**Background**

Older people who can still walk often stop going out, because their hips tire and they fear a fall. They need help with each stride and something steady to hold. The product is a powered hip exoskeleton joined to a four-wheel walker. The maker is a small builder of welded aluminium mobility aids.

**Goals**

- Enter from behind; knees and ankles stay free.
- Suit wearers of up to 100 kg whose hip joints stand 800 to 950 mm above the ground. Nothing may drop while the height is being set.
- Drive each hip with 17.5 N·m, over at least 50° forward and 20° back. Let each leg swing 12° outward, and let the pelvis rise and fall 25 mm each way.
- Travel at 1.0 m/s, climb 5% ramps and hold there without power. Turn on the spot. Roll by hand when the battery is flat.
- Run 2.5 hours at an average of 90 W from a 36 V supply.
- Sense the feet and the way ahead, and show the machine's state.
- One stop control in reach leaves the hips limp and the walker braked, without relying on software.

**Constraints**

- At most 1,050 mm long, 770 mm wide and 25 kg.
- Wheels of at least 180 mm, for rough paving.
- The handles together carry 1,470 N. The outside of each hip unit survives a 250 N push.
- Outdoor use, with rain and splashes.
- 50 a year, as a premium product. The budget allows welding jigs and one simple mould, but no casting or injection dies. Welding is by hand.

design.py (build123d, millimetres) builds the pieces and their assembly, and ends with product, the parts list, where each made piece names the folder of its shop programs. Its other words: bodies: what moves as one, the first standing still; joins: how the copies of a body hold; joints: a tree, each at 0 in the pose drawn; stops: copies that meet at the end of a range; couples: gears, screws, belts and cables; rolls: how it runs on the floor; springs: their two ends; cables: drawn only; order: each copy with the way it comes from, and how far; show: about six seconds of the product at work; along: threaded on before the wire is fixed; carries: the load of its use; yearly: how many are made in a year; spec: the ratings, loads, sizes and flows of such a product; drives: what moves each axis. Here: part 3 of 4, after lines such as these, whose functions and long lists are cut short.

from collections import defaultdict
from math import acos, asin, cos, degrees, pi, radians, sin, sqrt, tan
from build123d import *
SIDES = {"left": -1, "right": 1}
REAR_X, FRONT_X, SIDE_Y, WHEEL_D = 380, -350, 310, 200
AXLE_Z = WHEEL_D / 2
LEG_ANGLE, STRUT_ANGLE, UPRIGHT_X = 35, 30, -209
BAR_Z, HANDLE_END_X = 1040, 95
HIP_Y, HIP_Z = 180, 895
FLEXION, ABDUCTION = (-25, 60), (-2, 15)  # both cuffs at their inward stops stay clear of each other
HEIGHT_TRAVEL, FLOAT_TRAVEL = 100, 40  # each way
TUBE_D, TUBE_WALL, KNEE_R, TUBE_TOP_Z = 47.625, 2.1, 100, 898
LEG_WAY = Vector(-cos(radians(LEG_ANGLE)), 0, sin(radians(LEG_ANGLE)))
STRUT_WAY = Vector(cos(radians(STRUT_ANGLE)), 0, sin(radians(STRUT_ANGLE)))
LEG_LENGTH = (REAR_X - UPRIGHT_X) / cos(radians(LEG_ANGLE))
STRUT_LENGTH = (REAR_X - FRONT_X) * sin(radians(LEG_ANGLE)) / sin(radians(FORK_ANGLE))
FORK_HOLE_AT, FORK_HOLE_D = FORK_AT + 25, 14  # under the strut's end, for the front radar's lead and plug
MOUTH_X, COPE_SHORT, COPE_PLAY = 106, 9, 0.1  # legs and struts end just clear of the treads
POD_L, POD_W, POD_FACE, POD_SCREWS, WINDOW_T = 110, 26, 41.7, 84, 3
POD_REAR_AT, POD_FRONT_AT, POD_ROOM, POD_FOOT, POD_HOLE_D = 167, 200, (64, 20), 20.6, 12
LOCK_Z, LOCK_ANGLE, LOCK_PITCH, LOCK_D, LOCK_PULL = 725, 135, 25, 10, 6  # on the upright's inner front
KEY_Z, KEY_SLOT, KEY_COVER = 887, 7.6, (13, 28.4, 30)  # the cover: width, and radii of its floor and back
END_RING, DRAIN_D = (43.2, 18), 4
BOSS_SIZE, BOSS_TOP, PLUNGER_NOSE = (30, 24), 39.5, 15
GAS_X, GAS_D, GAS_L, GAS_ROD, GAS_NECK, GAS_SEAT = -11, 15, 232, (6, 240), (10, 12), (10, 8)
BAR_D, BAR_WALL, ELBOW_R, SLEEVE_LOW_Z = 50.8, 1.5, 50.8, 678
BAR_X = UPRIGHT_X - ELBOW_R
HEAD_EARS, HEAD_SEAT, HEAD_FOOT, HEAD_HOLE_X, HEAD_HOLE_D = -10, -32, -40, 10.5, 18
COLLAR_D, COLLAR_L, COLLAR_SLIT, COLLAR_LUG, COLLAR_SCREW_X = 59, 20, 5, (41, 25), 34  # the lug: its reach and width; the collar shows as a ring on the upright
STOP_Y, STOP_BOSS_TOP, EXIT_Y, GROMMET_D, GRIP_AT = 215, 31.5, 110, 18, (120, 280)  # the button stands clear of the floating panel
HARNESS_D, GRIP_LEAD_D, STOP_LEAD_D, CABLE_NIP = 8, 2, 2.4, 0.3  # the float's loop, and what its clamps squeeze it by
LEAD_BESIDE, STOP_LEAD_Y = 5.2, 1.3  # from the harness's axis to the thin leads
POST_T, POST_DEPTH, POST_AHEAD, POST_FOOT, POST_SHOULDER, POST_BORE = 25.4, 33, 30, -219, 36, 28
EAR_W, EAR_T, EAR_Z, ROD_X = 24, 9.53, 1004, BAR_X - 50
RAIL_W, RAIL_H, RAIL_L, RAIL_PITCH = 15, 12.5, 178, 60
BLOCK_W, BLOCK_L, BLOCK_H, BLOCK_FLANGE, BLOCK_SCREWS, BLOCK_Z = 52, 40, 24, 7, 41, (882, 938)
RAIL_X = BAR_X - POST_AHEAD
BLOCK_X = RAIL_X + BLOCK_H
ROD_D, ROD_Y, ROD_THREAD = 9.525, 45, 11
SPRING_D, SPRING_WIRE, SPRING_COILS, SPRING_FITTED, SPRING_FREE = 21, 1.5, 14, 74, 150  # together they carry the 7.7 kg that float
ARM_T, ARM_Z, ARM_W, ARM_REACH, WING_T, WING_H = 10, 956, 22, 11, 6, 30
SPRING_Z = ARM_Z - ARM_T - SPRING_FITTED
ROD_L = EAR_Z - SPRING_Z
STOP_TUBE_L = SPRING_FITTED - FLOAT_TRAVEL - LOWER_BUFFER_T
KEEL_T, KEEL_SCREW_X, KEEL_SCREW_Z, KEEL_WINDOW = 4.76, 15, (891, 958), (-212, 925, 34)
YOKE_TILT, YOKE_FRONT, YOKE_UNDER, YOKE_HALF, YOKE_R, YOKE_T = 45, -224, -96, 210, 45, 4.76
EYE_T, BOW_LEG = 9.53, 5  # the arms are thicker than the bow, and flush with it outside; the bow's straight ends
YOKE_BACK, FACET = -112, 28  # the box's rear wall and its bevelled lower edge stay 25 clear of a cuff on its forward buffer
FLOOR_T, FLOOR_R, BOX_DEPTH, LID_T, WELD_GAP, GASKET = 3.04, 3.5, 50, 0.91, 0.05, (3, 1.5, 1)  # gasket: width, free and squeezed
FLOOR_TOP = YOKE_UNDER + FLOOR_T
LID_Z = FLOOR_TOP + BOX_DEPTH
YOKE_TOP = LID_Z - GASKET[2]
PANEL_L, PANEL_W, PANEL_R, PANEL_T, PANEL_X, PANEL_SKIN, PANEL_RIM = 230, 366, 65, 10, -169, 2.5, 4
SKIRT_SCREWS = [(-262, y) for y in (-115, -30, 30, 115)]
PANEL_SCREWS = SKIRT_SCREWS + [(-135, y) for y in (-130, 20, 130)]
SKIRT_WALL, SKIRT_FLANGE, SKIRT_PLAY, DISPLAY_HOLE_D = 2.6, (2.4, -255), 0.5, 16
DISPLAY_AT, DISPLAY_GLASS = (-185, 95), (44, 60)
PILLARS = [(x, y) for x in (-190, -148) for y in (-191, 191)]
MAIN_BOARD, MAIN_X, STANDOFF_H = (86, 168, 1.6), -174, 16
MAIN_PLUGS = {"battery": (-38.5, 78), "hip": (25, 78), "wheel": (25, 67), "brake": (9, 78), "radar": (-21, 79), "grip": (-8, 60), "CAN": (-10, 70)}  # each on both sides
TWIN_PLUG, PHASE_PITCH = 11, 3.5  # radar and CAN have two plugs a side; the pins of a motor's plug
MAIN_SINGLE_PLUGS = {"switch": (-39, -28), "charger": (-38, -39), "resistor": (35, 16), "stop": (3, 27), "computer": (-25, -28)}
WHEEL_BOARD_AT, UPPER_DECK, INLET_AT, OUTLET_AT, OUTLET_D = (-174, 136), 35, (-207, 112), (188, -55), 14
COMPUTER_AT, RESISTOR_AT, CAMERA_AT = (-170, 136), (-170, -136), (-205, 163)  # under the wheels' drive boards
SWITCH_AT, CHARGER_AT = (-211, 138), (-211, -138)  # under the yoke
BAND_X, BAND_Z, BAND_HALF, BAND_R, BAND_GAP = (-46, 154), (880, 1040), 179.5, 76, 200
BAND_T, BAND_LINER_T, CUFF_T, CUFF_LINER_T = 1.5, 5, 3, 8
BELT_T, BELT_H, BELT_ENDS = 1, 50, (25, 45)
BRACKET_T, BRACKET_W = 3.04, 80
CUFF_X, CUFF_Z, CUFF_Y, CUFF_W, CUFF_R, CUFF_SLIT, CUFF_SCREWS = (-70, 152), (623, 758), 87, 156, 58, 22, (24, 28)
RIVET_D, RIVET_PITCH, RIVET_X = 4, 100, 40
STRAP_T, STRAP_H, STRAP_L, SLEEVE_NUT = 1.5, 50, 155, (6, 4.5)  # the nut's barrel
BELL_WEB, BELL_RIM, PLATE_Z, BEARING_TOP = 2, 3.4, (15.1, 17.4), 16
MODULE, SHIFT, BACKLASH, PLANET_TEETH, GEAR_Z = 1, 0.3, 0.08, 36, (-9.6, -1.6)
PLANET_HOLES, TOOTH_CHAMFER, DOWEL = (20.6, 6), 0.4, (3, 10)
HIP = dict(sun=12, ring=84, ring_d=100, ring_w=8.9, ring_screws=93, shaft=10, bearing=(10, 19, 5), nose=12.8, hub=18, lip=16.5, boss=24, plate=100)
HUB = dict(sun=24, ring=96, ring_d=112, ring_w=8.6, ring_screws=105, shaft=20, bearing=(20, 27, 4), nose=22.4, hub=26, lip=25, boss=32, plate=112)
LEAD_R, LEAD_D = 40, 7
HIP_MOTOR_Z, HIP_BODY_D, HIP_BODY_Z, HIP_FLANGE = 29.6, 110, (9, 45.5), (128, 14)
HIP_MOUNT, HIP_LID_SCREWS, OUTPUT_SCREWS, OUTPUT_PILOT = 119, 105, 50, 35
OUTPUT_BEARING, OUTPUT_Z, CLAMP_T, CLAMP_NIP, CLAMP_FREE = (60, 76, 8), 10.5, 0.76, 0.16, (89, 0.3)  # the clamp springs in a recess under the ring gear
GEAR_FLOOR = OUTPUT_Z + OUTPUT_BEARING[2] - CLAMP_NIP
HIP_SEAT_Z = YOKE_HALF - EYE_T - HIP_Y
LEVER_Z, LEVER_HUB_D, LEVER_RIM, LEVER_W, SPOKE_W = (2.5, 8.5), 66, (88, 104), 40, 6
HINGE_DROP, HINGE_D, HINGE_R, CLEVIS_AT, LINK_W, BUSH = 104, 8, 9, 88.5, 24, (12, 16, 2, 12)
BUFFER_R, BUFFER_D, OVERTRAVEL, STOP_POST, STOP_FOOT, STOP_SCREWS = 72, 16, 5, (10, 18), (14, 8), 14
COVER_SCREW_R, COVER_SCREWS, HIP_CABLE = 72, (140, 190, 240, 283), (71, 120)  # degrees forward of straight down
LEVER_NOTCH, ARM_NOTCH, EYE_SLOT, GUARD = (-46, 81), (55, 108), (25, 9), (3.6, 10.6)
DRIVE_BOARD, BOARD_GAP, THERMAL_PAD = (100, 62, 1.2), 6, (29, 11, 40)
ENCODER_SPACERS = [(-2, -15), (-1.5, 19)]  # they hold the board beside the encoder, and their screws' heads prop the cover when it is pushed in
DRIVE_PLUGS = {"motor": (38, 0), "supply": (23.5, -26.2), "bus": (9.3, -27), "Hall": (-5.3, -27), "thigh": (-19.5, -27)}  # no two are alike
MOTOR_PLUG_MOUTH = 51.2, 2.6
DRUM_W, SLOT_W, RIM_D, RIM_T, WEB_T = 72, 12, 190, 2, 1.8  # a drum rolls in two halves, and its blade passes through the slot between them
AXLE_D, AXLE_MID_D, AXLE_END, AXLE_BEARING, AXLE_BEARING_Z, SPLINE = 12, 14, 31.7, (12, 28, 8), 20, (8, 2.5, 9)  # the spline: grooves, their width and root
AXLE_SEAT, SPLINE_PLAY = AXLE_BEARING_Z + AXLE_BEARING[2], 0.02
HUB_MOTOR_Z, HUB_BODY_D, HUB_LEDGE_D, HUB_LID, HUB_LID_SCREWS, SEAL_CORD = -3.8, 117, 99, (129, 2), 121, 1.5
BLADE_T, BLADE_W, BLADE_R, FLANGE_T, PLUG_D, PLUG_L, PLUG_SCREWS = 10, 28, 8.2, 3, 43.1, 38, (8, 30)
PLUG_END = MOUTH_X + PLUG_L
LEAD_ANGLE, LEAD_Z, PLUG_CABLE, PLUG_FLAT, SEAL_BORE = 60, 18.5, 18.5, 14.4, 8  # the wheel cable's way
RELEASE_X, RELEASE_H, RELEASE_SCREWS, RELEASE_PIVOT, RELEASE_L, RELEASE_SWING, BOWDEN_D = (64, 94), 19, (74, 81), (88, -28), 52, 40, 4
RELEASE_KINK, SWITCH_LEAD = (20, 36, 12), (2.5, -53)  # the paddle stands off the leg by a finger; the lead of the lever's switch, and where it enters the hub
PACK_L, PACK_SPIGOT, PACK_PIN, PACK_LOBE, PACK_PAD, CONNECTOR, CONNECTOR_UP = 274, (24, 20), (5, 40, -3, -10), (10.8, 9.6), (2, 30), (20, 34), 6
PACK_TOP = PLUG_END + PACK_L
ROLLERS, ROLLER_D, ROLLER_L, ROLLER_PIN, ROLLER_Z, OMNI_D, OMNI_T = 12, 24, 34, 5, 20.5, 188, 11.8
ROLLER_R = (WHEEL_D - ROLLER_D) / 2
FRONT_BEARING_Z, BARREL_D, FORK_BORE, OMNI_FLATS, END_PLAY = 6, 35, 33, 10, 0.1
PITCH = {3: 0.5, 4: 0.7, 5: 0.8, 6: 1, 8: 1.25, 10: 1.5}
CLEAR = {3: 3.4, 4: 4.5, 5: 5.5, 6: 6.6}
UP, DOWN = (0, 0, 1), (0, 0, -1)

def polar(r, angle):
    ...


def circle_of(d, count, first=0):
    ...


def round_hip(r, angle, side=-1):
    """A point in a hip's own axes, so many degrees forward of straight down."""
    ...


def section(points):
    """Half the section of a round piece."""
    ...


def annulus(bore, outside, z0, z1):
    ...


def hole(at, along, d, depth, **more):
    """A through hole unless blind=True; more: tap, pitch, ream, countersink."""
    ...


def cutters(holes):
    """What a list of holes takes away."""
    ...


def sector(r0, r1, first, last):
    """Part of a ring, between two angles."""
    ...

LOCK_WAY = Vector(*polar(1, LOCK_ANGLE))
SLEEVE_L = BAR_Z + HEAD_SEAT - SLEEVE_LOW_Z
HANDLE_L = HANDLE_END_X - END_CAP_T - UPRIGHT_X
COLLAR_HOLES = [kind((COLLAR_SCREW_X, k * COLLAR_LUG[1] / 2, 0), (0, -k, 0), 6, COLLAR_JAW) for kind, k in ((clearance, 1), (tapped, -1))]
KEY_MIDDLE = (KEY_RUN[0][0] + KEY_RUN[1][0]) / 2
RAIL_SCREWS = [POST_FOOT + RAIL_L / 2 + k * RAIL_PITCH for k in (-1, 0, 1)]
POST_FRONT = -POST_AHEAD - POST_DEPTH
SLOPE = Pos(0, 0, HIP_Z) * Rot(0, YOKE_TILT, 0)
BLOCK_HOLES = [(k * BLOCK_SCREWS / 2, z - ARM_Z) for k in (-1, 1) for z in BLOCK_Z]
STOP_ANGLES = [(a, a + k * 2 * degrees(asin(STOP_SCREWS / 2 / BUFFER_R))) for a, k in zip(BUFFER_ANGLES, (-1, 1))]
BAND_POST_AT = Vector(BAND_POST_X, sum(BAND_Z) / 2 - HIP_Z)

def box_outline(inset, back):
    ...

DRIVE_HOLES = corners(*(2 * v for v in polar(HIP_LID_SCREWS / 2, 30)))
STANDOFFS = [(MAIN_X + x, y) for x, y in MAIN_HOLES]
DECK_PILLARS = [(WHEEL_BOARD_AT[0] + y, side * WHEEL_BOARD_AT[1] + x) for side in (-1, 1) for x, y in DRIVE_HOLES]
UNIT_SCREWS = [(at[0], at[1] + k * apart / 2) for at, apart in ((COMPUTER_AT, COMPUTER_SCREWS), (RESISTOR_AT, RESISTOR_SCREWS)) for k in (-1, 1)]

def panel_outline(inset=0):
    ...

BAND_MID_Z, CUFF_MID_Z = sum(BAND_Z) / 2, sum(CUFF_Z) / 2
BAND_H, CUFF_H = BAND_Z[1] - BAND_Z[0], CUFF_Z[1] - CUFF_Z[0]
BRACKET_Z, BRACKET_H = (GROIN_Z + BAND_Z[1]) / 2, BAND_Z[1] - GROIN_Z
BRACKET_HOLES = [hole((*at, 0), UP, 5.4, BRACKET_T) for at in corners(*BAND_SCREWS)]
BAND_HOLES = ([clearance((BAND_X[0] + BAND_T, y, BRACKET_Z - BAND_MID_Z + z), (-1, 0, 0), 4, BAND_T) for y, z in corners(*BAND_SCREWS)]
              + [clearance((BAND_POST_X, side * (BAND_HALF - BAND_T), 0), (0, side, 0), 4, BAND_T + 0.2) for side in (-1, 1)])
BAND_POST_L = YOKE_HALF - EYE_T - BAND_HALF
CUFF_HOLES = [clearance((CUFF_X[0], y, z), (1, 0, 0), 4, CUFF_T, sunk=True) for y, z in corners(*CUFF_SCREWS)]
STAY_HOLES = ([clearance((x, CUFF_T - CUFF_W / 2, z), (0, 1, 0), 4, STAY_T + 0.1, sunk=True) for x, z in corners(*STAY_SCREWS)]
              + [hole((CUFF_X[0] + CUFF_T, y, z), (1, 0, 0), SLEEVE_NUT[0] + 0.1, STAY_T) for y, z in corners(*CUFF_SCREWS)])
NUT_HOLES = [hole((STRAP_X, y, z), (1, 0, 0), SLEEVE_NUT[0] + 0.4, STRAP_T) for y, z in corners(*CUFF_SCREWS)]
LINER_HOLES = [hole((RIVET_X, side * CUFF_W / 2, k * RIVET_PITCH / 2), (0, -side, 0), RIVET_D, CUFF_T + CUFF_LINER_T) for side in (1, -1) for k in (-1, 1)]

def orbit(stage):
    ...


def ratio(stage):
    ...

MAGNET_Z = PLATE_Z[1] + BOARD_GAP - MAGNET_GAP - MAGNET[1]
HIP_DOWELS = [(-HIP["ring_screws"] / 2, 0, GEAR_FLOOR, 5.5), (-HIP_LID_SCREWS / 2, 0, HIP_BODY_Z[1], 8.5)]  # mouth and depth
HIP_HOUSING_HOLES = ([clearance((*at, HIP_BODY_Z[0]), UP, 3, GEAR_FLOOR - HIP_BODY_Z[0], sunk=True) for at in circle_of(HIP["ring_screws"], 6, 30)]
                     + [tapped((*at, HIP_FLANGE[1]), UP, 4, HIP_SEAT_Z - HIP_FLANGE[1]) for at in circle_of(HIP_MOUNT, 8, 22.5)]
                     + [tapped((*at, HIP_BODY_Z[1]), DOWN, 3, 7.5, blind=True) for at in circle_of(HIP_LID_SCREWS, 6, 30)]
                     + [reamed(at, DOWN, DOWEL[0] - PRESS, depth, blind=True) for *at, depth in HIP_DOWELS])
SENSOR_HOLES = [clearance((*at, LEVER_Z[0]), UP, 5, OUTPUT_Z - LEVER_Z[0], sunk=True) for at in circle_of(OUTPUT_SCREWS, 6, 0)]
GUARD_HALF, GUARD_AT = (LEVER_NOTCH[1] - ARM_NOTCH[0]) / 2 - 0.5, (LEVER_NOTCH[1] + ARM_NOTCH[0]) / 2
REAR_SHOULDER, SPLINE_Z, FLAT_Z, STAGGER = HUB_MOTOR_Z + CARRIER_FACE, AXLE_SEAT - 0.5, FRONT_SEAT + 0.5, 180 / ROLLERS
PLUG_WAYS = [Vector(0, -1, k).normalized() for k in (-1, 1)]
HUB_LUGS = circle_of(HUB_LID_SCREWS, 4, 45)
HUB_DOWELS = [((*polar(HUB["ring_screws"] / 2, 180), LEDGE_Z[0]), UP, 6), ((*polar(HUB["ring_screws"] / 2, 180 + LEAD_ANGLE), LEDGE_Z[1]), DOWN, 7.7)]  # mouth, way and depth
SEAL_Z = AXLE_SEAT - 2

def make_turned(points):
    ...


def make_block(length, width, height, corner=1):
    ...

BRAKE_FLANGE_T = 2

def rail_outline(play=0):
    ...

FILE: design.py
def make_rail():
    with BuildPart() as rail:
        extrude(Plane.XY.offset(POST_FOOT) * rail_outline(), RAIL_L)
        add(cutters([hole((0, 0, z), (1, 0, 0), 5, 7.5) for z in RAIL_SCREWS]), mode=Mode.SUBTRACT)
    return rail.part


def make_carriage():
    with BuildPart() as block:
        with BuildSketch():
            with Locations((BLOCK_H, 0)):
                Rectangle(BLOCK_H - 4.5, 32, align=(Align.MAX, Align.CENTER))
                Rectangle(BLOCK_FLANGE, BLOCK_W, align=(Align.MAX, Align.CENTER))
            add(rail_outline(0.03), mode=Mode.SUBTRACT)
        extrude(amount=BLOCK_L / 2, both=True)
        add(cutters([hole((BLOCK_H, k * BLOCK_SCREWS / 2, 0), (-1, 0, 0), CLEAR[4], BLOCK_FLANGE) for k in (-1, 1)]), mode=Mode.SUBTRACT)
    return block.part


def make_plunger_body():
    top, bore = BOSS_TOP, LOCK_D / 2 + 0.03
    with BuildPart() as body:
        with BuildSketch(Plane.XY.offset(top)):
            RegularPolygon(9.5, 6, major_radius=False)
        extrude(amount=6)
        revolve(annulus(4, 16, top - PLUNGER_NOSE, top + 20), Axis.Z)
        revolve(section([(0, 0), (bore, 0), (bore, top + 7), (6.3, top + 7), (6.3, top + 10 + LOCK_PULL), (bore, top + 10 + LOCK_PULL), (bore, top + 20), (0, top + 20)]), Axis.Z, mode=Mode.SUBTRACT)
    return body.part


def make_plunger_pin():
    top, r = BOSS_TOP, LOCK_D / 2
    return make_turned([(0, 19), (r, 19, 0.8), (r, top + 7), (6.2, top + 7), (6.2, top + 10), (r, top + 10), (r, top + 20), (8, top + 20), (8, top + 27), (14, top + 31), (14, top + 37, 2), (0, top + 37)])


def make_stop_button():
    return make_turned([(0, -22), (7, -22), (7, -10), (8, -10), (8, 0), (11, 0), (11, 6), (7, 6), (7, 11), (15, 11), (15, 19, 3), (0, 19)])


def make_grommet(hole_d, wall, bore=None):
    r, inner = hole_d / 2, (bore or hole_d - 4) / 2
    return make_turned([(inner, -1.5), (r + 1, -1.5), (r + 1, 0), (r, 0), (r, wall), (r + 0.6, wall), (r, wall + 1.5), (inner, wall + 1.5)])


def make_strain_relief(wall):
    """Pressed into its hole, it clamps the harness and the leads beside it, so that no pull on the float's loop reaches a plug. Drawn shut on them."""
    stop = STOP_LEAD_D - CABLE_NIP
    with BuildPart() as bushing:
        add(make_grommet(GROMMET_D, wall, HARNESS_D - CABLE_NIP))
        with BuildSketch():
            SlotArc(Edge.make_line((-LEAD_BESIDE, 0), (0, 0)), GRIP_LEAD_D - CABLE_NIP)
            RectangleRounded(LEAD_BESIDE + stop / 2, 2 * STOP_LEAD_Y + stop, stop / 2, align=(Align.MIN, Align.CENTER))
        extrude(amount=2 * wall, both=True, mode=Mode.SUBTRACT)
    return bushing.part


def make_oval_grommet():
    (length, width), lip = EYE_SLOT, 0.6
    with BuildPart() as grommet:
        for more, z, height in ((2, -lip, lip), (0, 0, EYE_T), (2, EYE_T, lip)):
            with BuildSketch(Plane.XY.offset(z)):
                SlotOverall(length + more, width + more)
                SlotOverall(length - 2 * lip, width - 2 * lip, mode=Mode.SUBTRACT)
            extrude(amount=height)
    return grommet.part


def make_liner_rivet():
    r, grip = RIVET_D / 2 - 0.05, CUFF_T + CUFF_LINER_T
    return make_turned([(0, -1.5), (r - 0.5, -1.5), (r + 0.4, 0), (r, 0), (r, grip), (4.5, grip), (4.5, grip + 0.8, 0.4), (0, grip + 0.8)])


def make_lid_gasket():
    width, free, _ = GASKET
    rim = box_outline(0, YOKE_BACK) - box_outline(width, YOKE_BACK - width)
    with BuildPart() as gasket:
        extrude(rim, free)
    return gasket.part


def make_panel_gasket():
    width, free, _ = GASKET
    rim = panel_outline(0.5) - panel_outline(0.5 + width)
    with BuildPart() as gasket:
        extrude(rim, free)
    return gasket.part


def make_grip_sensor():
    with BuildPart() as strip:
        extrude(Plane.YZ.offset(GRIP_AT[0]) * sector(BAR_D / 2, BAR_D / 2 + 0.5, -105, -75), GRIP_AT[1] - GRIP_AT[0], dir=(1, 0, 0))
    return strip.part


def make_eared(length, width, height, screws):
    """A boxed unit with a fixing ear at each end."""
    with BuildPart() as unit:
        add(make_block(length, width, height, 2))
        add(make_block(screws + 8, 10, 2, 3))
        with GridLocations(screws, 0, 2, 1):
            Hole(CLEAR[3] / 2)
    return unit.part


def make_display():
    with BuildPart() as display:
        add(make_block(*DISPLAY_GLASS, PANEL_SKIN, 6.7))
        with Locations((0, 0, -5)):
            add(make_block(52, 76, 5))
    return display.part


def make_camera():
    with BuildPart() as camera:
        add(make_block(20, 20, 12, 2))
        Cylinder(6, 6, align=(Align.CENTER, Align.CENTER, Align.MAX))
    return camera.part


# ---- Where each copy goes, what it moves with, and in which order it is fitted

places, bodies = defaultdict(list), defaultdict(list, base=[])
joins, joints, couples, stops, drives, springs, wheels = [], [], [], [], [], [], []
sleeves, rod_seats, arms = {}, {}, {}
FLIP = Rot(180, 0, 0)


def frame(origin, x, z):
    return Location(Plane(origin, x, z))


def point(place, *at):
    return [round(v, 3) for v in (place * Pos(*at)).position]


def way(place, along=UP):
    return [round(v, 6) for v in (place * Pos(along)).position - place.position]


def put(piece, place, body, *joined):
    """One more copy; joined: pairs of another copy and the kind of join."""
    places[piece].append(place)
    copy = f"{piece}-{len(places[piece])}"
    bodies[body].append(copy)
    joins.extend([copy, other, kind] for other, kind in zip(joined[::2], joined[1::2]))
    return copy


def fit(copies, place=Pos(), along=UP, travel=60):
    return {"put": [copies] if isinstance(copies, str) else list(copies), "from": way(place, along), "travel": travel}


def group(name, first, steps, place=Pos(), along=UP, travel=80):
    return [{"group": name, "steps": [{"put": [first]}, *steps]}, fit("@" + name, place, along, travel)]


def screw_in(piece, body, place, spots, along=UP, travel=40):
    """Screws at these spots, their heads toward along."""
    return fit([put(piece, place * Location(Plane(at, z_dir=along)), body) for at in spots], place, along, travel)


def bearing(name, place, seat_body, seat, shaft_body, shaft, along=UP, held="press", on_shaft="press"):
    rings = [put(f"{name} outer ring", place, seat_body, seat, held), put(f"{name} inner ring", place, shaft_body, shaft, on_shaft)]
    return fit(rings, place, along, 30)


def hinge(name, on, place, along=UP, **more):
    joints.append({"name": name, "type": "hinge", "on": on, "moves": name, "at": point(place, 0, 0, 0), "axis": way(place, along), **more})

def motor(kind, stage, joint, fixed, place):
    """Stator plate with stator, bearings and rotor; returns plate, sun, stator, rotor and the steps."""
    spins, size = f"{joint} rotor", stage["bearing"]
    plate = put("Hip motor lid" if stage is HIP else "Hub stator plate", place, fixed)
    sun = put(f"{kind} sun gear", place, spins)
    bell = put(f"{kind} rotor bell", place, spins, sun, "press")
    stator, rotor = put("Motor stator", place, fixed, plate, "glue"), put("Motor rotor", place, spins, bell, "glue")
    steps = [bearing(f"{kind} rotor bearing", place * Pos(0, 0, BEARING_TOP - k * size[2]), fixed, plate, spins, sun, DOWN, "glue") for k in (1, 2)]
    steps += [fit(stator, place, DOWN, 30), *group(spins, sun, [fit(bell, place, UP, 30), fit(rotor, place, UP, 30)], place, DOWN, 40)]
    hinge(spins, fixed, place)
    return plate, sun, [stator, rotor], steps


def planets(stage, joint, place, carrier, ring, sun):
    """Three planets on their pins; the ring stands, the sun drives."""
    washers, gears, cups, pins = [], [], [], []
    for k in range(3):
        at, name = place * Rot(0, 0, 120 * k) * Pos(orbit(stage), 0, 0), f"{joint} planet {k + 1}"
        washers.append(put("Thrust washer", at, joint))
        gears.append(put("Planet gear", at * Rot(0, 0, 180 / PLANET_TEETH), name))
        cups.append(put("Needle cup", at, name, gears[-1], "press"))
        pins.append(put("Planet pin", at, joint, carrier, "press"))
        hinge(name, joint, at)
    turn = round(Vector(way(place)).Y)
    couples.extend({"follows": f"{joint} planet {k + 1}", "drive": joint, "ratio": -turn * stage["ring"] / PLANET_TEETH, "between": [gears[k], ring]} for k in range(3))
    couples.append({"follows": f"{joint} rotor", "drive": f"{joint} planet 1", "ratio": -ratio(stage) * PLANET_TEETH / stage["ring"], "between": [sun, gears[0]]})
    return [fit(copies, place, UP, 25) for copies in (washers, gears, cups, pins)]


def hub_cap(joint, end):
    return [fit(put("Hub cap", end, joint), end, UP, 20), screw_in("Axle screw, thread lock", joint, end, [(0, 0, DRUM_W / 2)])]


def leg_frame(side):
    """Along a rear leg, with z toward the wearer."""
    return frame((REAR_X, side * SIDE_Y, AXLE_Z), LEG_WAY, (0, -side, 0))


def strut_frame(side):
    return frame((FRONT_X, side * SIDE_Y, AXLE_Z), STRUT_WAY, (0, -side, 0))


def hub_frame(side):
    """Along a rear leg, with y above it: both hubs lie the same way round."""
    return frame((REAR_X, side * SIDE_Y, AXLE_Z), LEG_WAY, (0, 1, 0))


def hip_frame(side):
    return frame((0, side * HIP_Y, HIP_Z), (-side, 0, 0), (0, side, 0))


def plug_screws(place):
    return [screw_in("Button screw M5x10, thread lock", "base", place, [Vector(MOUTH_X + x, 0, 0) + out * (TUBE_D / 2) for x in PLUG_SCREWS], out, 20) for out in PLUG_WAYS]


def brake_release(name, hub):
    """Thrown down, the lever draws the brake off and stays there, so that the walker can be pushed without power; its switch then keeps all drives off."""
    joint, pivot = f"{name} brake release", hub * Pos(RELEASE_PIVOT)
    unit = [put("Release body", hub, "base"), put("Release lever", pivot, joint)]
    hinge(joint, "base", pivot, DOWN, range=[0, RELEASE_SWING], holds_by=unit)
    return [fit(unit, hub, (0, -1, 0), 30), screw_in("Cap screw M3x25, thread lock", "base", hub, [(x, -BLADE_W / 2 - RELEASE_H, 0) for x in RELEASE_SCREWS], (0, -1, 0))]


def battery(hub, housing):
    seat = hub * frame((PLUG_END, 0, 0), (0, 1, 0), (1, 0, 0))
    pack = put("Battery pack", seat, "base")
    pin = put("Pack pin", hub * Pos(PLUG_END + PACK_PIN[3], PACK_PIN[2], -PACK_PIN[1] / 2), "base", housing, "press", pack, "press")
    steps = [fit(pack, seat), fit(pin, hub)]
    for turn in (60, 180, 300):
        lobe = seat * Rot(0, 0, turn) * Pos(PACK_LOBE[0], 0, PACK_L - 10)
        steps.append(fit(put("Pack pad", lobe, "base", pack, "glue"), lobe, (1, 0, 0), 10))
    # Only the connector's lower half sticks to the pack; the upper one comes away with the harness
    return steps + [fit(put("Leg connector", seat * Pos(CONNECTOR_UP, 0, PACK_L), "base", pack, "glue"), seat)]


def rear_wheel(name, side):
    hub, joint = hub_frame(side), f"{name} rear wheel"
    drive = hub * Pos(0, 0, HUB_MOTOR_Z)
    turned, outlet = drive * Rot(0, 0, LEAD_ANGLE), hub * Rot(0, 0, LEAD_ANGLE) * Pos(HUB_BODY_D / 2, 0, LEAD_Z) * Rot(0, 90, 0)
    hinge(joint, "base", Pos(hub.position), (0, 1, 0))
    housing, ring = put("Hub housing", hub, "base"), put("Hub ring gear", drive, "base")
    steps = [fit(put("Clocking dowel", hub * Location(Plane(at, z_dir=along)) * Pos(0, 0, depth - DOWEL[1]), "base", housing, "press"), hub, -Vector(along)) for at, along, depth in HUB_DOWELS]
    plate, sun, by, inner = motor("Hub", HUB, joint, "base", turned)
    steps += [fit(ring, hub, DOWN), *group(f"{joint} motor", plate, inner, hub)]
    steps.append(fit([put("Brake body", turned, "base"), put("Brake disc", turned, f"{joint} rotor", sun, "press")], hub))
    steps.append(screw_in("Cap screw M3x30", "base", drive, [(*at, PLATE_Z[1] + BRAKE_FLANGE_T) for at in circle_of(HUB["ring_screws"], 6, 30)]))
    steps.append(fit(put("Cable seal", outlet * Pos(0, 0, -3), "base", housing, "press"), outlet, travel=20))
    steps.append(fit(put("Cable seal", hub * Pos(MOUTH_X, PLUG_CABLE, 0) * Rot(0, -90, 0), "base", housing, "press"), hub, (1, 0, 0)))
    shaft = put("Rear axle", hub, joint)
    carrier = put("Hub carrier", drive, joint, shaft, "press")
    steps += group(f"{joint} carrier", carrier, [*planets(HUB, joint, drive, carrier, ring, sun), fit(shaft, hub)], hub, DOWN)
    for k, end in enumerate((hub, hub * FLIP)):
        lid = put("Hub lid", end, "base")
        steps += group(f"{joint} lid {k + 1}", lid, [fit(put("Hub lid seal", end * Pos(0, 0, SEAL_Z), "base"), end, DOWN, 15)], end, UP, 30)
        steps.append(screw_in("Button screw M3x8, thread lock", "base", end, [(*at, AXLE_SEAT + HUB_LID[1]) for at in HUB_LUGS]))
        steps.append(bearing("Axle bearing", end * Pos(0, 0, AXLE_BEARING_Z), "base", lid, joint, shaft))
    steps = group(f"{joint} drive", housing, steps + brake_release(name, hub) + battery(hub, housing), hub, (-1, 0, 0), PACK_TOP - MOUTH_X + CONNECTOR[1] + 20) + plug_screws(hub)
    tyres = []
    for k, end in enumerate((hub, hub * FLIP)):
        disc = put("Wheel disc", end, joint)
        tyres.append(put("Tyre", end, joint, disc, "glue"))
        steps += group(f"{joint} disc {k + 1}", disc, [fit(tyres[-1], end, DOWN, 40)], end, UP, 50) + hub_cap(joint, end)
    wheels.append([joint, *tyres])
    drives.append({"joint": joint, "by": by, "rated": 5, "peak": 15, "speed": 690, "brake": True})
    return steps


def front_wheel(name, side):
    axle, joint = (FRONT_X, side * SIDE_Y, AXLE_Z), f"{name} front wheel"
    mount, centre = frame(axle, STRUT_WAY, (0, -1, 0)), frame(axle, (1, 0, 0), (0, -1, 0))
    hinge(joint, "base", Pos(axle), (0, 1, 0))
    fork, shaft, tread = put("Front fork", mount, "base"), put("Front axle", centre, joint), []
    seats = [bearing("Axle bearing", end * Pos(0, 0, FRONT_BEARING_Z), "base", fork, joint, shaft) for end in (centre, centre * FLIP)]
    steps = group(f"{name} fork", fork, [seats[0], fit(shaft, centre, DOWN, 70), seats[1]], mount, (-1, 0, 0)) + plug_screws(mount)
    for end in (centre, centre * Rot(0, 0, STAGGER) * FLIP):
        unit = [put("Omni wheel", end, joint)]
        for k in range(ROLLERS):
            at, spins = end * Rot(0, 0, 360 * k / ROLLERS) * Pos(ROLLER_R, 0, ROLLER_Z) * Rot(90, 0, 0), f"{name} roller {len(tread) + 1}"
            tread.append(put("Omni roller", at, spins))
            hinge(spins, joint, at)
        steps += [fit(unit + tread[-ROLLERS:], end), fit(put("Wheel face", end, joint), end, UP, 30), *hub_cap(joint, end)]
    wheels.append([joint, *tread])
    return steps


def radar(name, place, tube):
    face = place * Pos(0, 0, POD_FACE - WINDOW_T)
    grommet, window = put("Radar grommet", place * Pos(0, 0, TUBE_D / 2) * FLIP, "base", tube, "snap"), put("Radar window", face, "base")
    steps = [fit(copy, place, travel=25) for copy in (grommet, put("Radar pod", place, "base"))]
    steps += group(name, window, [fit(put("Radar module", face * FLIP, "base", window, "glue"), face, DOWN, 15)], face, UP, 25)
    return steps + [screw_in("Window screw", "base", place, [(k * POD_SCREWS / 2, 0, POD_FACE) for k in (-1, 1)], travel=25)]


def side_frame(name, side):
    top, turn = Pos(UPRIGHT_X, side * SIDE_Y, TUBE_TOP_Z), Rot(0, 0, -side * LOCK_ANGLE)
    tube = put(f"{name.title()} side tube", Pos(REAR_X, side * SIDE_Y, AXLE_Z), "base")
    strut = put(f"{name.title()} strut", Pos(FRONT_X, side * SIDE_Y, AXLE_Z) * Rot(0, -STRUT_ANGLE, 0), "base", tube, "weld")  # all welds are TIG
    mouth = put("Sleeve bush", top * Pos(0, 0, SLEEVE_LOW_Z - TUBE_TOP_Z) * turn, "handlebar", sleeves[name], "press")
    steps = [fit(strut, along=-STRUT_WAY), fit(mouth, travel=TUBE_TOP_Z - SLEEVE_LOW_Z + 20)]
    # The two gas springs carry the 10.6 kg above them, so that nothing drops when the plungers are out
    gas = [put("Gas spring body", top * Pos(GAS_X, 0, 0), "base"), put("Gas spring rod", Pos(UPRIGHT_X + GAS_X, side * SIDE_Y, BAR_Z + HEAD_FOOT + GAS_SEAT[1] - GAS_ROD[1]), "handlebar", rod_seats[name], "press")]
    steps += group(f"{name} gas spring", put("Tube end ring", top, "base", tube, "glue"), [fit(gas, along=DOWN, travel=160)], travel=GAS_L + 40)
    steps.append(fit(put("Glide ring", top * turn, "base"), travel=140))
    steps += rear_wheel(name, side) + front_wheel(name, side)
    steps += radar(f"{name} rear radar", leg_frame(side) * Pos(POD_REAR_AT, 0, 0), tube) + radar(f"{name} front radar", strut_frame(side) * Pos(POD_FRONT_AT, 0, 0), strut)
    return group(f"{name} side", tube, steps, along=DOWN, travel=SLEEVE_L + 30)


def lock_frame(side):
    return frame((UPRIGHT_X, side * SIDE_Y, LOCK_Z), UP, (LOCK_WAY.X, -side * LOCK_WAY.Y, 0))


def collar_frame(side):
    return Pos(UPRIGHT_X, side * SIDE_Y, SLEEVE_LOW_Z + COLLAR_L / 2) * Rot(0, 0, -side * LOCK_ANGLE) * Rot(90 - 90 * side, 0, 0)


def handlebar():
    middle = Pos(BAR_X, 0, BAR_Z)
    post = put("Post", middle, "handlebar")
    steps, after_coating = [{"put": [post]}], []
    for name, side in SIDES.items():
        corner, lock = Pos(UPRIGHT_X, side * SIDE_Y, BAR_Z), lock_frame(side)
        bar = put(f"{name.title()} front bar", middle * Rot(0, 0, 90 * side), "handlebar", post, "weld", *["Left front bar-1", "weld"] * (side > 0))
        elbow = put("Corner elbow", corner * Pos(0, -side * ELBOW_R, 0) * Rot(0, 0, 135 - 45 * side), "handlebar", bar, "weld")
        handle = put("Handle", corner, "handlebar", elbow, "weld")
        head = put(f"{name.title()} upright head", corner, "handlebar", handle, "weld", elbow, "weld")
        sleeve = sleeves[name] = put("Sleeve", lock * Pos(SLEEVE_LOW_Z - LOCK_Z, 0, 0), "handlebar", head, "weld")
        half = [fit(elbow, along=(0, side, 0)), fit(handle, along=(1, 0, 0)), fit(head, along=DOWN), fit(sleeve, along=DOWN), fit(put("Lock boss", lock, "handlebar", sleeve, "weld"), lock)]
        half.append(fit(put("Key cover", lock * Pos(SLEEVE_LOW_Z - LOCK_Z + KEY_MIDDLE, 0, 0), "handlebar", sleeve, "weld"), lock))
        half.append(fit(put("Handle cap", corner * Pos(HANDLE_L, 0, 0) * Rot(0, 90, 0), "handlebar", handle, "weld"), along=(1, 0, 0)))
        if side > 0:
            half.append(fit(put("Button boss", middle * Pos(0, STOP_Y, 0) * Rot(0, 0, 90), "handlebar", bar, "weld")))
        rod_seats[name] = put("Rod seat", corner * Pos(GAS_X, 0, HEAD_FOOT), "handlebar", head, "press")
        after_coating.append(fit(rod_seats[name], along=DOWN, travel=SLEEVE_L + 20))
        after_coating.append(fit(put("Head grommet", corner * Pos(HEAD_HOLE_X, 0, HEAD_FOOT), "handlebar", handle, "snap"), along=DOWN, travel=SLEEVE_L + 20))
        after_coating.append(fit(put("Grip sensor", corner, "handlebar", handle, "glue"), along=DOWN))
        after_coating.append(fit(put("Bar grommet", middle * Pos(0, side * EXIT_Y, -BAR_D / 2), "handlebar", bar, "snap"), along=DOWN, travel=20))
        after_coating.append(fit(put("Clamp collar", collar_frame(side), "handlebar", sleeve, "glue"), along=DOWN, travel=COLLAR_L + 10))
        steps.append(fit(put("Rod ear", Pos(ROD_X, 0, EAR_Z) * Rot(0, 0, 90 - 90 * side), "handlebar", post, "weld"), along=(0, side, 0)))
        steps += group(f"{name} handlebar", bar, half, along=(0, side, 0))
    return steps + after_coating + [fit(put("Stop button", middle * Pos(0, STOP_Y, STOP_BOSS_TOP), "handlebar"))]


def height_locks():
    """To set the height, both clamp screws are eased by a turn and both plungers held out; let go, a plunger drops into the next hole."""
    steps, pins = [], []
    for name, side in SIDES.items():
        lock = lock_frame(side)
        key, body = put("Key screw, thread lock", lock * Pos(KEY_Z - LOCK_Z, 0, TUBE_D / 2), "base"), put("Plunger body", lock, "handlebar")
        pins.append(put("Plunger pin", lock, f"{name} lock"))
        binder = collar_frame(side) * Pos(COLLAR_HOLES[0]["at"]) * Rot(-90, 0, 0)
        steps += [fit(key, lock), fit([body, pins[-1]], lock), fit(put("Cap screw M6x25", binder, f"{name} clamp"), binder)]
        joints.append({"name": f"{name} clamp", "type": "screw", "on": "handlebar", "moves": f"{name} clamp", "at": point(binder, 0, 0, 0), "axis": way(binder), "pitch": PITCH[6], "range": [0, 360]})
        joints.append({"name": f"{name} lock", "type": "slide", "on": "handlebar", "moves": f"{name} lock", "at": point(lock, 0, 0, BOSS_TOP), "axis": way(lock),
                       "range": [0, LOCK_PULL], "holds_by": [body, pins[-1]]})
    joints.insert(0, {"name": "height", "type": "slide", "on": "base", "moves": "handlebar", "at": [UPRIGHT_X, -SIDE_Y, LOCK_Z], "axis": UP,
                      "range": [-HEIGHT_TRAVEL, HEIGHT_TRAVEL], "after": {f"{name} {what}": to for name in SIDES for what, to in (("clamp", 360), ("lock", LOCK_PULL))}, "holds_by": [pins[0], "Left side tube-1"]})
    stops.append({"joint": "height", "at": -HEIGHT_TRAVEL, "between": ["Left upright head-1", "Glide ring-1"]})
    stops.append({"joint": "height", "at": HEIGHT_TRAVEL, "between": ["Key screw, thread lock-1", "Sleeve-1"]})
    return steps


def pelvis_slide():
    back = (1, 0, 0)
    unit = [put("Rail", Pos(RAIL_X, 0, BAR_Z), "handlebar")] + [put("Carriage", Pos(RAIL_X, 0, z), "pelvis") for z in BLOCK_Z]
    steps = [fit(unit, along=back), screw_in("Cap screw M5x40, thread lock", "handlebar", Pos(BAR_X, 0, BAR_Z), [(POST_FRONT, 0, z) for z in RAIL_SCREWS], (-1, 0, 0), 50)]
    saddle = put("Saddle", Pos(BLOCK_X, 0, ARM_Z), "pelvis")
    steps += [fit(saddle, along=back, travel=80), screw_in("Cap screw M4x16, thread lock", "pelvis", Pos(BLOCK_X - BLOCK_FLANGE, 0, ARM_Z), [(0, y, z) for y, z in BLOCK_HOLES], (-1, 0, 0))]
    for k, y in enumerate((-ROD_Y, ROD_Y), 1):
        seat = Pos(ROD_X, y, SPRING_Z)
        upper, rod = put("Upper float buffer", Pos(ROD_X, y, ARM_Z + FLOAT_TRAVEL), "handlebar", f"Rod ear-{k}", "glue"), put("Spring rod", Pos(ROD_X, y, EAR_Z), "handlebar")
        lower, spring = put("Lower float buffer", seat * Pos(0, 0, STOP_TUBE_L), "handlebar", rod, "press"), put("Balance spring", seat, "handlebar")
        steps.append(fit(upper, along=DOWN, travel=20))
        steps += [fit(copy, along=DOWN, travel=ROD_L + 20) for copy in (rod, lower, put("Stop tube", seat, "handlebar"), spring, put("Spring seat", seat * FLIP, "handlebar"))]
        steps.append(screw_in("Button screw M6x12, thread lock", "handlebar", seat, [(0, 0, -2)], DOWN))
        springs.append({"copy": spring, "from": ["handlebar", point(seat, 0, 0, 0)], "to": ["pelvis", point(seat, 0, 0, SPRING_FITTED)]})
    joints.append({"name": "pelvis float", "type": "slide", "on": "handlebar", "moves": "pelvis", "at": [RAIL_X, 0, sum(BLOCK_Z) / 2], "axis": UP, "range": [-FLOAT_TRAVEL, FLOAT_TRAVEL]})
    stops.extend({"joint": "pelvis float", "at": at, "between": [saddle, buffer]} for at, buffer in ((-FLOAT_TRAVEL, lower), (FLOAT_TRAVEL, upper)))
    return steps


def wheel_board(side):
    """The right one lies face down, so that both have the motor's plug inboard and the others behind."""
    return Pos(WHEEL_BOARD_AT[0], side * WHEEL_BOARD_AT[1], FLOOR_TOP + UPPER_DECK + DRIVE_BOARD[2] * (side > 0)) * Rot(0, 0, -90 * side) * Rot(90 + 90 * side, 0, 0)


def yoke_box():
    yoke, plate = put("Yoke", SLOPE, "pelvis"), frame((BAND_X[0], 0, BRACKET_Z), (0, -1, 0), (-1, 0, 0))
    arms.update({side: put("Yoke arm", SLOPE * Pos(0, side * (YOKE_HALF - EYE_T / 2) + EYE_T / 2, 0) * Rot(90, 0, 0), "pelvis", yoke, "weld") for side in (-1, 1)})
    floor, inside = put("Yoke floor", SLOPE, "pelvis", yoke, "weld", arms[-1], "weld", arms[1], "weld"), SLOPE * Pos(0, 0, FLOOR_TOP)
    bracket = put("Band bracket", plate, "pelvis")
    keels = [put("Keel", Pos(0, y, 0) * Rot(90, 0, 0), "pelvis", floor, "weld", yoke, "weld", bracket, "weld") for y in (-BLOCK_W / 2, BLOCK_W / 2 + KEEL_T)]
    nuts = [put("Band nut", plate * Pos(h["at"]) * Pos(0, 0, BRACKET_T), "pelvis", bracket, "press") for h in BRACKET_HOLES]
    steps = [fit(arms.values(), SLOPE, (1, 0, 0)), fit(floor, SLOPE, DOWN), fit(keels, SLOPE, Vector(1, 0, -1).normalized()), *group("band bracket", bracket, [fit(nuts, plate, travel=8)], along=(1, 0, 0))]
    steps.append(fit([put("Board standoff", SLOPE * Pos(*at, YOKE_UNDER), "pelvis", floor, "press") for at in STANDOFFS], SLOPE, DOWN, 25))
    steps.append(fit([put("Floor grommet", SLOPE * Pos(INLET_AT[0], k * INLET_AT[1], YOKE_UNDER) * Rot(0, 0, -90), "pelvis", floor, "snap") for k in (-1, 1)], SLOPE, DOWN, 20))
    steps.append(fit([put("Wall grommet", SLOPE * Pos(YOKE_BACK, k * OUTLET_AT[0], OUTLET_AT[1]) * Rot(0, -90, 0), "pelvis", floor, "snap") for k in (-1, 1)], SLOPE, (1, 0, 0), 10))
    for side in (-1, 1):
        slot = hip_frame(side) * Pos(*round_hip(*HIP_CABLE, side), HIP_SEAT_Z) * Rot(0, 0, side * HIP_CABLE[1])
        guard = hip_frame(side) * Pos(0, 0, HIP_SEAT_Z) * Rot(0, 0, side * GUARD_AT - 90)
        steps += [fit(put("Eye grommet", slot, "pelvis", arms[side], "snap"), slot, travel=15), fit(put("Finger guard", guard, "pelvis", arms[side], "glue"), guard, DOWN, 20)]
    steps.append(fit([put(piece, SLOPE * Pos(*at, YOKE_UNDER) * FLIP, "pelvis") for piece, at in (("Main switch", SWITCH_AT), ("Charging socket", CHARGER_AT))], SLOPE, DOWN, 25))
    steps += [fit([put("Lid pillar", inside * Pos(at), "pelvis") for at in PILLARS], SLOPE), screw_in("Button screw M4x10, thread lock", "pelvis", SLOPE, [(*at, YOKE_UNDER) for at in PILLARS], DOWN)]
    steps += [fit([put("Deck pillar", inside * Pos(at), "pelvis") for at in DECK_PILLARS], SLOPE), screw_in("Button screw M3x8, thread lock", "pelvis", SLOPE, [(*at, YOKE_UNDER) for at in DECK_PILLARS], DOWN)]
    steps = group("yoke", yoke, steps, along=(1, 0, 0), travel=120)
    steps += [screw_in("Button screw M6x16, thread lock", "pelvis", Pos(BLOCK_X + KEEL_SCREW_X, k * (BLOCK_W / 2 + KEEL_T), 0), [(0, 0, z) for z in KEEL_SCREW_Z], (0, k, 0), 20) for k in (-1, 1)]
    steps.append(fit([put(piece, inside * Pos(at) * Rot(0, 0, 90), "pelvis") for piece, at in (("Computer", COMPUTER_AT), ("Brake resistor", RESISTOR_AT), ("Camera", CAMERA_AT))], SLOPE))
    steps.append(screw_in("Button screw M3x5", "pelvis", inside, [(*at, 2) for at in UNIT_SCREWS]))
    deck = SLOPE * Pos(0, 0, YOKE_UNDER + STANDOFF_H)
    steps.append(fit([put("Main board", deck * Pos(MAIN_X, 0), "pelvis")] + [put("Drive board", SLOPE * wheel_board(side), "pelvis") for side in (-1, 1)], SLOPE))
    heads = [(*at, YOKE_UNDER + STANDOFF_H + MAIN_BOARD[2]) for at in STANDOFFS] + [(*at, FLOOR_TOP + UPPER_DECK + DRIVE_BOARD[2]) for at in DECK_PILLARS]
    return steps + [screw_in("Button screw M3x8, thread lock", "pelvis", SLOPE, heads)]


def panel_and_band():
    lid = SLOPE * Pos(0, 0, LID_Z)
    top = lid * Pos(0, 0, LID_T)
    panel = put("Panel", top, "pelvis")
    inserts = [put("Heat-set insert", top * Pos(at) * FLIP, "pelvis", panel, "press") for at in PANEL_SCREWS]  # melted in
    steps = [fit(inserts, lid, DOWN), fit(put("Display", top * Pos(*DISPLAY_AT, PANEL_T - PANEL_SKIN), "pelvis", panel, "glue"), lid, DOWN),
             fit(put("Panel gasket", top * Pos(0, 0, GASKET[2]) * FLIP, "pelvis", panel, "glue"), lid, DOWN)]
    sheet = put("Yoke lid", lid, "pelvis")
    steps += [fit(sheet, lid, DOWN), fit(put("Lid grommet", lid * Pos(DISPLAY_AT), "pelvis", sheet, "snap"), lid, DOWN, 15),
              screw_in("Button screw M3x5", "pelvis", lid, [(*at, 0) for at in PANEL_SCREWS[len(SKIRT_SCREWS):]], DOWN),
              *(fit(put(f"{name.title()} skirt", lid, "pelvis"), lid, DOWN) for name in SIDES),
              screw_in("Button screw M3x8, thread lock", "pelvis", lid, [(*at, -SKIRT_FLANGE[0]) for at in SKIRT_SCREWS], DOWN)]
    gasket = fit(put("Lid gasket", SLOPE * Pos(0, 0, YOKE_TOP), "pelvis", "Yoke-1", "glue"), travel=25)
    steps = [gasket, *group("panel", panel, steps, travel=110), screw_in("Button screw M4x10, thread lock", "pelvis", top, [(*at, 0) for at in PILLARS], travel=15)]
    place = Pos(0, 0, BAND_MID_Z)
    band = put("Pelvic band", place, "pelvis")
    steps += [fit(band, travel=BAND_H + 30), screw_in("Band screw, thread lock", "pelvis", place, [h["at"] for h in BAND_HOLES[:4]], (1, 0, 0))]
    for turned in (place, place * FLIP):
        steps.append(fit(put("Belt half", turned, "pelvis"), travel=BAND_H))
        steps.append(screw_in("Band screw, thread lock", "pelvis", turned, [Vector(BAND_HOLES[4]["at"]) + Vector(0, BELT_T, 0)], (0, 1, 0)))
    return steps + [fit(put("Band liner", place, "pelvis", band, "sew"), travel=BAND_H + 10)]


BOARD_Z = HIP_MOTOR_Z + PLATE_Z[1] + BOARD_GAP
THIGH_SENSOR_AT = 0, -74, LEVER_Z[1]

def hip(name, side):
    disc, joint, thigh = hip_frame(side), f"{name} hip", f"{name} abduction"
    drive = disc * Pos(0, 0, HIP_MOTOR_Z)
    hinge(joint, "pelvis", Pos(disc.position), (0, 1, 0), range=list(FLEXION))  # the drive keeps to this range; the buffers stand 5 degrees beyond it
    housing, ring, carrier = put("Hip housing", disc, "pelvis"), put("Hip ring gear", drive, "pelvis"), put("Hip carrier", drive * Rot(0, 0, 30), joint)
    steps = [fit([put("Clocking dowel", disc * Pos(x, y, z - depth), "pelvis", housing, "press") for x, y, z, depth in HIP_DOWELS], disc),
             bearing("Output bearing", disc * Pos(0, 0, OUTPUT_Z), "pelvis", housing, joint, carrier, on_shaft="glue"),
             fit(put("Bearing clamp", disc * Pos(0, 0, GEAR_FLOOR), "pelvis"), disc), fit(ring, disc),
             screw_in("Countersunk screw M3x16", "pelvis", disc, [h["at"] for h in HIP_HOUSING_HOLES[:6]], DOWN)]
    lid, sun, by, inner = motor("Hip", HIP, joint, "pelvis", drive)
    holder = put("Magnet holder", drive, f"{joint} rotor")
    inner += [fit(holder, disc, travel=20), fit(put("Encoder magnet", drive * Pos(0, 0, MAGNET_Z), f"{joint} rotor", holder, "glue"), disc, travel=10)]
    steps += group(f"{joint} carrier", carrier, planets(HIP, joint, drive * Rot(0, 0, 30), carrier, ring, sun), disc) + group(f"{joint} motor", lid, inner, disc)
    steps.append(screw_in("Motor lid screw, thread lock", "pelvis", drive, [(0, k * HIP_LID_SCREWS / 2, PLATE_Z[1]) for k in (-1, 1)]))
    lever = put("Torque sensor", disc, joint)
    gauges = [put("Strain gauge", disc * Rot(0, 0, a) * Pos((LEVER_HUB_D + LEVER_RIM[0]) / 4, 0, LEVER_Z[1]), joint, lever, "glue") for a in (-45, -135)]
    steps += group(f"{joint} lever", lever, [fit(gauges + [put("Thigh sensor", disc * Pos(THIGH_SENSOR_AT), joint, lever, "glue")], disc)], disc, DOWN)
    steps.append(screw_in("Output screw, thread lock", joint, disc, [h["at"] for h in SENSOR_HOLES], DOWN))
    steps = group(f"{joint} actuator", housing, steps, disc, DOWN, 40)
    steps.append(screw_in("Cap screw M4x16, thread lock", "pelvis", disc, [(*at, YOKE_HALF - HIP_Y) for at in circle_of(HIP_MOUNT, 8, 22.5)]))
    arm, post = YOKE_HALF - HIP_Y, (side * -BAND_POST_AT.X, BAND_POST_AT.Y)
    for pair in STOP_ANGLES:
        first, second = (Vector(*round_hip(BUFFER_R, a, side), HIP_SEAT_Z) for a in pair)
        at = disc * frame(first, second - first, UP)
        stop = put("Hip stop", at, "pelvis")
        steps += group(f"{stop} with buffer", stop, [fit(put("Flexion buffer", at * Pos(0, 0, -STOP_POST[1]), "pelvis", stop, "press"), at, DOWN, 20)], at, DOWN, 30)
        steps.append(screw_in("Button screw M5x16, thread lock", "pelvis", at, [(x, 0, EYE_T) for x in (0, STOP_SCREWS)]))
    steps += [fit(put("Band post", disc * Pos(*post, HIP_SEAT_Z - BAND_POST_L), "pelvis"), disc, DOWN), screw_in("Cap screw M4x16, thread lock", "pelvis", disc, [(*post, arm)])]
    steps.append(fit(put("Cover gasket", disc * Pos(0, 0, arm), "pelvis", arms[side], "glue"), disc, travel=40))
    # The thermal pad holds by its own tack
    steps.append(fit([put("Board spacer", drive * Pos(*at, PLATE_Z[1]), "pelvis") for at in DRIVE_HOLES + ENCODER_SPACERS] + [put("Thermal pad", drive * Pos(THERMAL_PAD[0], 0, PLATE_Z[1]), "pelvis", lid, "glue")], disc))
    steps.append(fit(put("Drive board", disc * Pos(0, 0, BOARD_Z + DRIVE_BOARD[2]) * FLIP, "pelvis"), disc))
    steps.append(screw_in("Button screw M3x14", "pelvis", disc, [(*at, BOARD_Z + DRIVE_BOARD[2]) for at in DRIVE_HOLES]))
    steps.append(screw_in("Button screw M3x10, thread lock", "pelvis", disc, [(*at, BOARD_Z + DRIVE_BOARD[2]) for at in ENCODER_SPACERS]))
    cover, spots = put(f"{name.title()} hip cover", disc, "pelvis"), [round_hip(COVER_SCREW_R, a, side) for a in COVER_SCREWS]
    inserts = [put("Heat-set insert", disc * Pos(*at, YOKE_HALF - HIP_Y) * FLIP, "pelvis", cover, "press") for at in spots]  # melted in
    steps += group(f"{joint} cover", cover, [fit(inserts, disc, DOWN)], disc, UP, 60)
    steps += [fit(put(f"{name.title()} hip shield", disc, "pelvis"), disc, DOWN), screw_in("Countersunk screw M3x35", "pelvis", disc, [(*at, 0) for at in spots], DOWN)]
    pivot = disc * Pos(0, -HINGE_DROP, 0)
    link, ends = put("Thigh link", pivot, thigh), [pivot * Rot(0, 90 * k, 0) for k in (-1, 1)]
    bushes = [put("Hinge bush", end * Pos(0, 0, LINK_W / 2), thigh, link, "press") for end in ends]
    spring = put("Disc spring", ends[1] * Pos(0, 0, LINK_W / 2 + BUSH[2]), joint)
    steps += group(f"{name} thigh link", link, [fit(bush, end) for bush, end in zip(bushes, ends)], along=DOWN)
    steps += [fit(spring, along=DOWN, travel=25), fit(put("Hinge pin", ends[1], joint), ends[1])]
    steps += [fit(put(piece, ends[0] * Pos(0, 0, LEVER_W / 2 + z), joint), ends[0], travel=20) for piece, z in (("Hinge washer", 0), ("Hinge nut", 1.6))]
    wrap = Pos(0, side * CUFF_Y, CUFF_MID_Z)
    shell = wrap * Rot(90 + 90 * side, 0, 0)
    steps += [fit(put("Cuff stay", shell, thigh), along=DOWN), screw_in("Stay screw, thread lock", thigh, shell, [h["at"] for h in STAY_HOLES[:4]], (0, -1, 0))]
    cuff = put("Thigh cuff", shell, thigh)
    steps += [fit(copy, along=DOWN, travel=CUFF_H + 10) for copy in (cuff, put(f"{name.title()} cuff liner", wrap, thigh))]  # the liner's foam lies over the stay
    for h in LINER_HOLES:
        at = shell * Location(Plane(h["at"], z_dir=h["along"]))
        steps.append(fit(put("Liner rivet", at, thigh, cuff, "snap"), at, travel=20))
    strap = put("Thigh strap", shell, thigh)
    steps.append(fit(strap, along=DOWN, travel=CUFF_H))
    steps.append(fit([put("Sleeve nut", shell * Pos(h["at"]) * Pos(STRAP_T, 0, 0) * Rot(0, 90, 0), thigh) for h in NUT_HOLES], along=(1, 0, 0), travel=20))
    steps.append(screw_in("Cuff screw, thread lock", thigh, shell, [h["at"] for h in CUFF_HOLES], (-1, 0, 0)))
    steps.append(fit(put("Thigh pad", shell, thigh, strap, "glue"), along=(1, 0, 0), travel=30))
    hinge(thigh, joint, Pos(pivot.position), (side, 0, 0), range=list(ABDUCTION), holds_by=[spring, bushes[1]])  # the disc spring keeps the cuff where it is left
    stops.extend({"joint": thigh, "at": at, "between": [link, lever]} for at in ABDUCTION)
    drives.append({"joint": joint, "by": by, "rated": 18.4, "peak": 42, "speed": 1128})  # the motor's torque times 8, before the gears' loss of about 3%
    return steps


order = handlebar() + side_frame("left", -1) + side_frame("right", 1) + height_locks() + pelvis_slide() + yoke_box() + hip("left", -1) + hip("right", 1) + panel_and_band()


# ---- Cables

def cable(d, *stretches):
    """stretches: (body, place, corners); each corner is rounded to over three diameters, unless a heading follows its three coordinates."""
    route = [(body, (place * Pos(*at[:3])).position, at[3:] and Vector(way(place, at[3:]))) for body, place, spots in stretches for at in map(tuple, spots)]
    legs = [b[1] - a[1] for a, b in zip(route, route[1:])]
    through = [(*route[0][:2], route[0][2] or legs[0])]
    for (body, at, heading), before, after in zip(route[1:], legs, legs[1:]):
        half, a, b = radians(before.get_angle(after)) / 2, before.normalized(), after.normalized()
        reach = max(3.2 * d * tan(half), 0.2)
        rounded = [(body, at - a * reach, a), (body, at + (b - a) * (reach / (2 + 2 * cos(half))), a + b), (body, at + b * reach, b)][::1 if half > 0.4 else 2]
        through += [(body, at, heading)] if heading else rounded
    through.append((*route[-1][:2], route[-1][2] or legs[-1]))
    return {"d": d, "finish": "#c8c8c8 rubber", "through": [[body, [round(v, 2) for v in at], [round(v, 3) for v in along.normalized()]] for body, at, along in through]}


def coil(radius, pitch, quarters, z, angle):
    """Points and headings of a coil round z, a quarter turn apart."""
    return [(*polar(radius, angle + 90 * k), z + pitch * k / 4, *polar(radius, angle + 90 * k + 90), pitch / 2 / pi) for k in range(quarters + 1)]


def in_box(d, start, end):
    """A lead in the yoke's box; both lists of corners start at one of its ends."""
    return cable(d, ("pelvis", SLOPE, start + end[::-1]))


DECK_Z, PLUG_Z, TOP_RUN, REAR_RUN = YOKE_UNDER + STANDOFF_H, BOARD_Z - 1, LID_Z - 6, YOKE_BACK - 18  # the box's leads run under its lid, and behind the wheels' drive boards
RISER_X = WHEEL_BOARD_AT[0] - DRIVE_BOARD[1] / 2 - 5
FLOAT_LOOP, LOOP_DEPTH = [(0, 0, -40), (-57, 0, -92)], 145  # the harness's loop: its corners under the front bar, and how far it runs out from the yoke's floor
HAIRPIN_R, HAIRPIN_AT, HAIRPIN_Z = (54, 74), -21, 11  # the thigh sensor's lead: its inner and outer run, and the angle at which it turns


def up_from(at, z, height=TOP_RUN):
    """A lead's end, and the corner above it."""
    return [(*at, z), (*at, height)]


def main_plug(name, side=1, twin=0, height=TOP_RUN):
    x, y = MAIN_PLUGS.get(name) or MAIN_SINGLE_PLUGS[name]
    tall = 10 if name in ("battery", "hip", "wheel", "resistor") else 4 if name in ("radar", "grip", "CAN") else 7
    middle = {"radar": 0, "grip": 0, "CAN": 0, "switch": 1, "stop": 5}.get(name, 2.5)
    return up_from((MAIN_X + x + middle + twin * TWIN_PLUG, side * y), DECK_Z + MAIN_BOARD[2] + tall, height)


def wheel_plug(name, side, out):
    """A lead's end at the rear edge of a wheel's drive board, and the corner behind it."""
    return [point(wheel_board(side), DRIVE_PLUGS[name][0], -DRIVE_BOARD[1] / 2 - k * out, DRIVE_BOARD[2] + 1) for k in (0, 1)]


def breakout(side, height=TOP_RUN):
    return [(INLET_AT[0], side * INLET_AT[1], DECK_Z), (RISER_X, side * INLET_AT[1], height)]


def beside_harness(side, x, y=0):
    """A thin lead's way from the front bar's grommet to the yoke's, so far beside the harness."""
    inlet = (INLET_AT[0] + y, side * INLET_AT[1] - x)
    return ("handlebar", Pos(BAR_X + x, side * EXIT_Y + y, BAR_Z), [(0, 0, -8), *FLOAT_LOOP]), ("pelvis", SLOPE, up_from(inlet, YOKE_UNDER - LOOP_DEPTH))


def frame_cables(side):
    hub, strut, corner = hub_frame(side), strut_frame(side), Pos(UPRIGHT_X, side * SIDE_Y, BAR_Z)
    # In the leg the harness is a retractile cord: it gives the telescope its travel, and lets wheel and pack be drawn out and unplugged. It has more turns than these
    module, unplug, inward = POD_FACE - WINDOW_T - 4, PACK_TOP + CONNECTOR[1], -side
    leg = [(0, CONNECTOR_UP, unplug, *UP), *coil(16, 72, 9, unplug + 38, 150), (*polar(10, 290), LEG_LENGTH - 38, *UP), (0, 0, LEG_LENGTH)]
    along_leg = hub * frame((0, 0, 0), DOWN, (1, 0, 0))
    bar, inlet = Pos(BAR_X, side * EXIT_Y, BAR_Z), breakout(side)[0]
    round_elbow = [(12 - ELBOW_R, -side * 5, 2), (-ELBOW_R, -side * 70, 2)]
    return [
        cable(5.5, ("base", hub, [(*polar(LEAD_R, LEAD_ANGLE), 11), (*polar(LEAD_R + 9, LEAD_ANGLE), LEAD_Z), (*polar(83, LEAD_ANGLE), LEAD_Z), (80, PLUG_CABLE, 0),
                                  (PACK_TOP + 6, PLUG_CABLE, 0), (PACK_TOP + 22, CONNECTOR_UP + 8, 0)])),
        cable(1.5, ("base", hub, [(*polar(38, LEAD_ANGLE), 22), (*polar(46, LEAD_ANGLE), 22), (*polar(54, LEAD_ANGLE), LEAD_Z + 1)])),
        cable(BOWDEN_D, ("base", hub, [(RELEASE_X[0] + 3.5, -BLADE_W / 2 - RELEASE_H, 0), (RELEASE_X[0] + 3.5, -54, 0), (*polar(80, -LEAD_ANGLE), LEAD_Z), (*polar(38, -LEAD_ANGLE), LEAD_Z)])),
        cable(SWITCH_LEAD[0], ("base", hub, [(RELEASE_X[0], -BLADE_W / 2 - RELEASE_H / 2, 0), (56, -32, 0), (55, -48, 6), (*polar(80, SWITCH_LEAD[1]), LEAD_Z),
                                             (*polar(44, SWITCH_LEAD[1]), LEAD_Z), (46, -8, 21), (*polar(46, 35), 21), (*polar(49, LEAD_ANGLE - 3), LEAD_Z + 1)])),
        # The radars' leads leave the harness at its leg connector and plug into the modules; the front one is drawn down the open strut.
        cable(3, ("base", hub, [(POD_REAR_AT - 2.5, -1.5, inward * module), (POD_REAR_AT - 2.5, -2.5, inward * 17.7), (POD_REAR_AT + 30, -9, inward * 15.6),
                                (PACK_TOP + 8, -9, inward * 15.6), (PACK_TOP + 26, 0, inward * 8)])),
        cable(3, ("base", strut, [(POD_FRONT_AT, 0, module), (POD_FRONT_AT, 0, 0), (STRUT_LENGTH - 90, 0, 0)]),
              ("base", hub, [(FORK_HOLE_AT, -40, 0), (FORK_HOLE_AT, -14, 0), (unplug - 6, CONNECTOR_UP - CONNECTOR[0] / 2, 0)])),
        cable(HARNESS_D, ("base", along_leg, leg), ("base", corner, [(0, 0, -480, *UP), (HEAD_HOLE_X, 0, -410, *UP), (HEAD_HOLE_X, 0, TUBE_TOP_Z - BAR_Z - END_RING[1] - 120, *UP)]),
              ("handlebar", corner, [(HEAD_HOLE_X, 0, HEAD_FOOT - 10, *UP), (HEAD_HOLE_X, 0, 2), *round_elbow]),
              ("handlebar", bar, [(0, 0, 2), *FLOAT_LOOP]), ("pelvis", SLOPE, [(inlet[0], inlet[1], YOKE_UNDER - LOOP_DEPTH), inlet])),
        cable(GRIP_LEAD_D, ("handlebar", corner, [(GRIP_AT[0], 0, -BAR_D / 2 - 0.3), (GRIP_AT[0] - 8, 0, -BAR_D / 2 + 4), (HEAD_HOLE_X + 40, -side * 8, -8), (14 - ELBOW_R, -side * 8, -8), (-ELBOW_R - LEAD_BESIDE, -side * 70, -8)]),
              *beside_harness(side, -LEAD_BESIDE), ("pelvis", SLOPE, main_plug("grip", side)[::-1])),
    ]


def box_cables(side):
    split, hall, supply, bus = breakout(side), wheel_plug("Hall", side, 20), wheel_plug("supply", side, 14), wheel_plug("bus", side, 22)
    phases = [[point(wheel_board(side), MOTOR_PLUG_MOUTH[0] + out, k * PHASE_PITCH, DRIVE_BOARD[2] + MOTOR_PLUG_MOUTH[1]) for out in (0, 14 - 2.2 * k)] for k in (-1, 0, 1)]
    beside = lambda plug, y: [*plug, (plug[1][0], side * y, plug[1][2])]
    return [in_box(4, breakout(side, TOP_RUN - 4), main_plug("battery", side, height=TOP_RUN - 4)), in_box(3, split, main_plug("brake", side)),
            *(in_box(3, split, main_plug("radar", side, twin)) for twin in (0, 1)),
            *(in_box(2, breakout(side, plug[1][2]), [*plug, (RISER_X, *plug[1][1:])]) for plug in phases),
            in_box(2.5, split, [*hall, (hall[1][0], side * 170, TOP_RUN)]),
            in_box(3, main_plug("wheel", side, height=TOP_RUN - 7), beside(supply, 88)), in_box(2, main_plug("CAN", side, 1, TOP_RUN - 9), beside(bus, 80))]
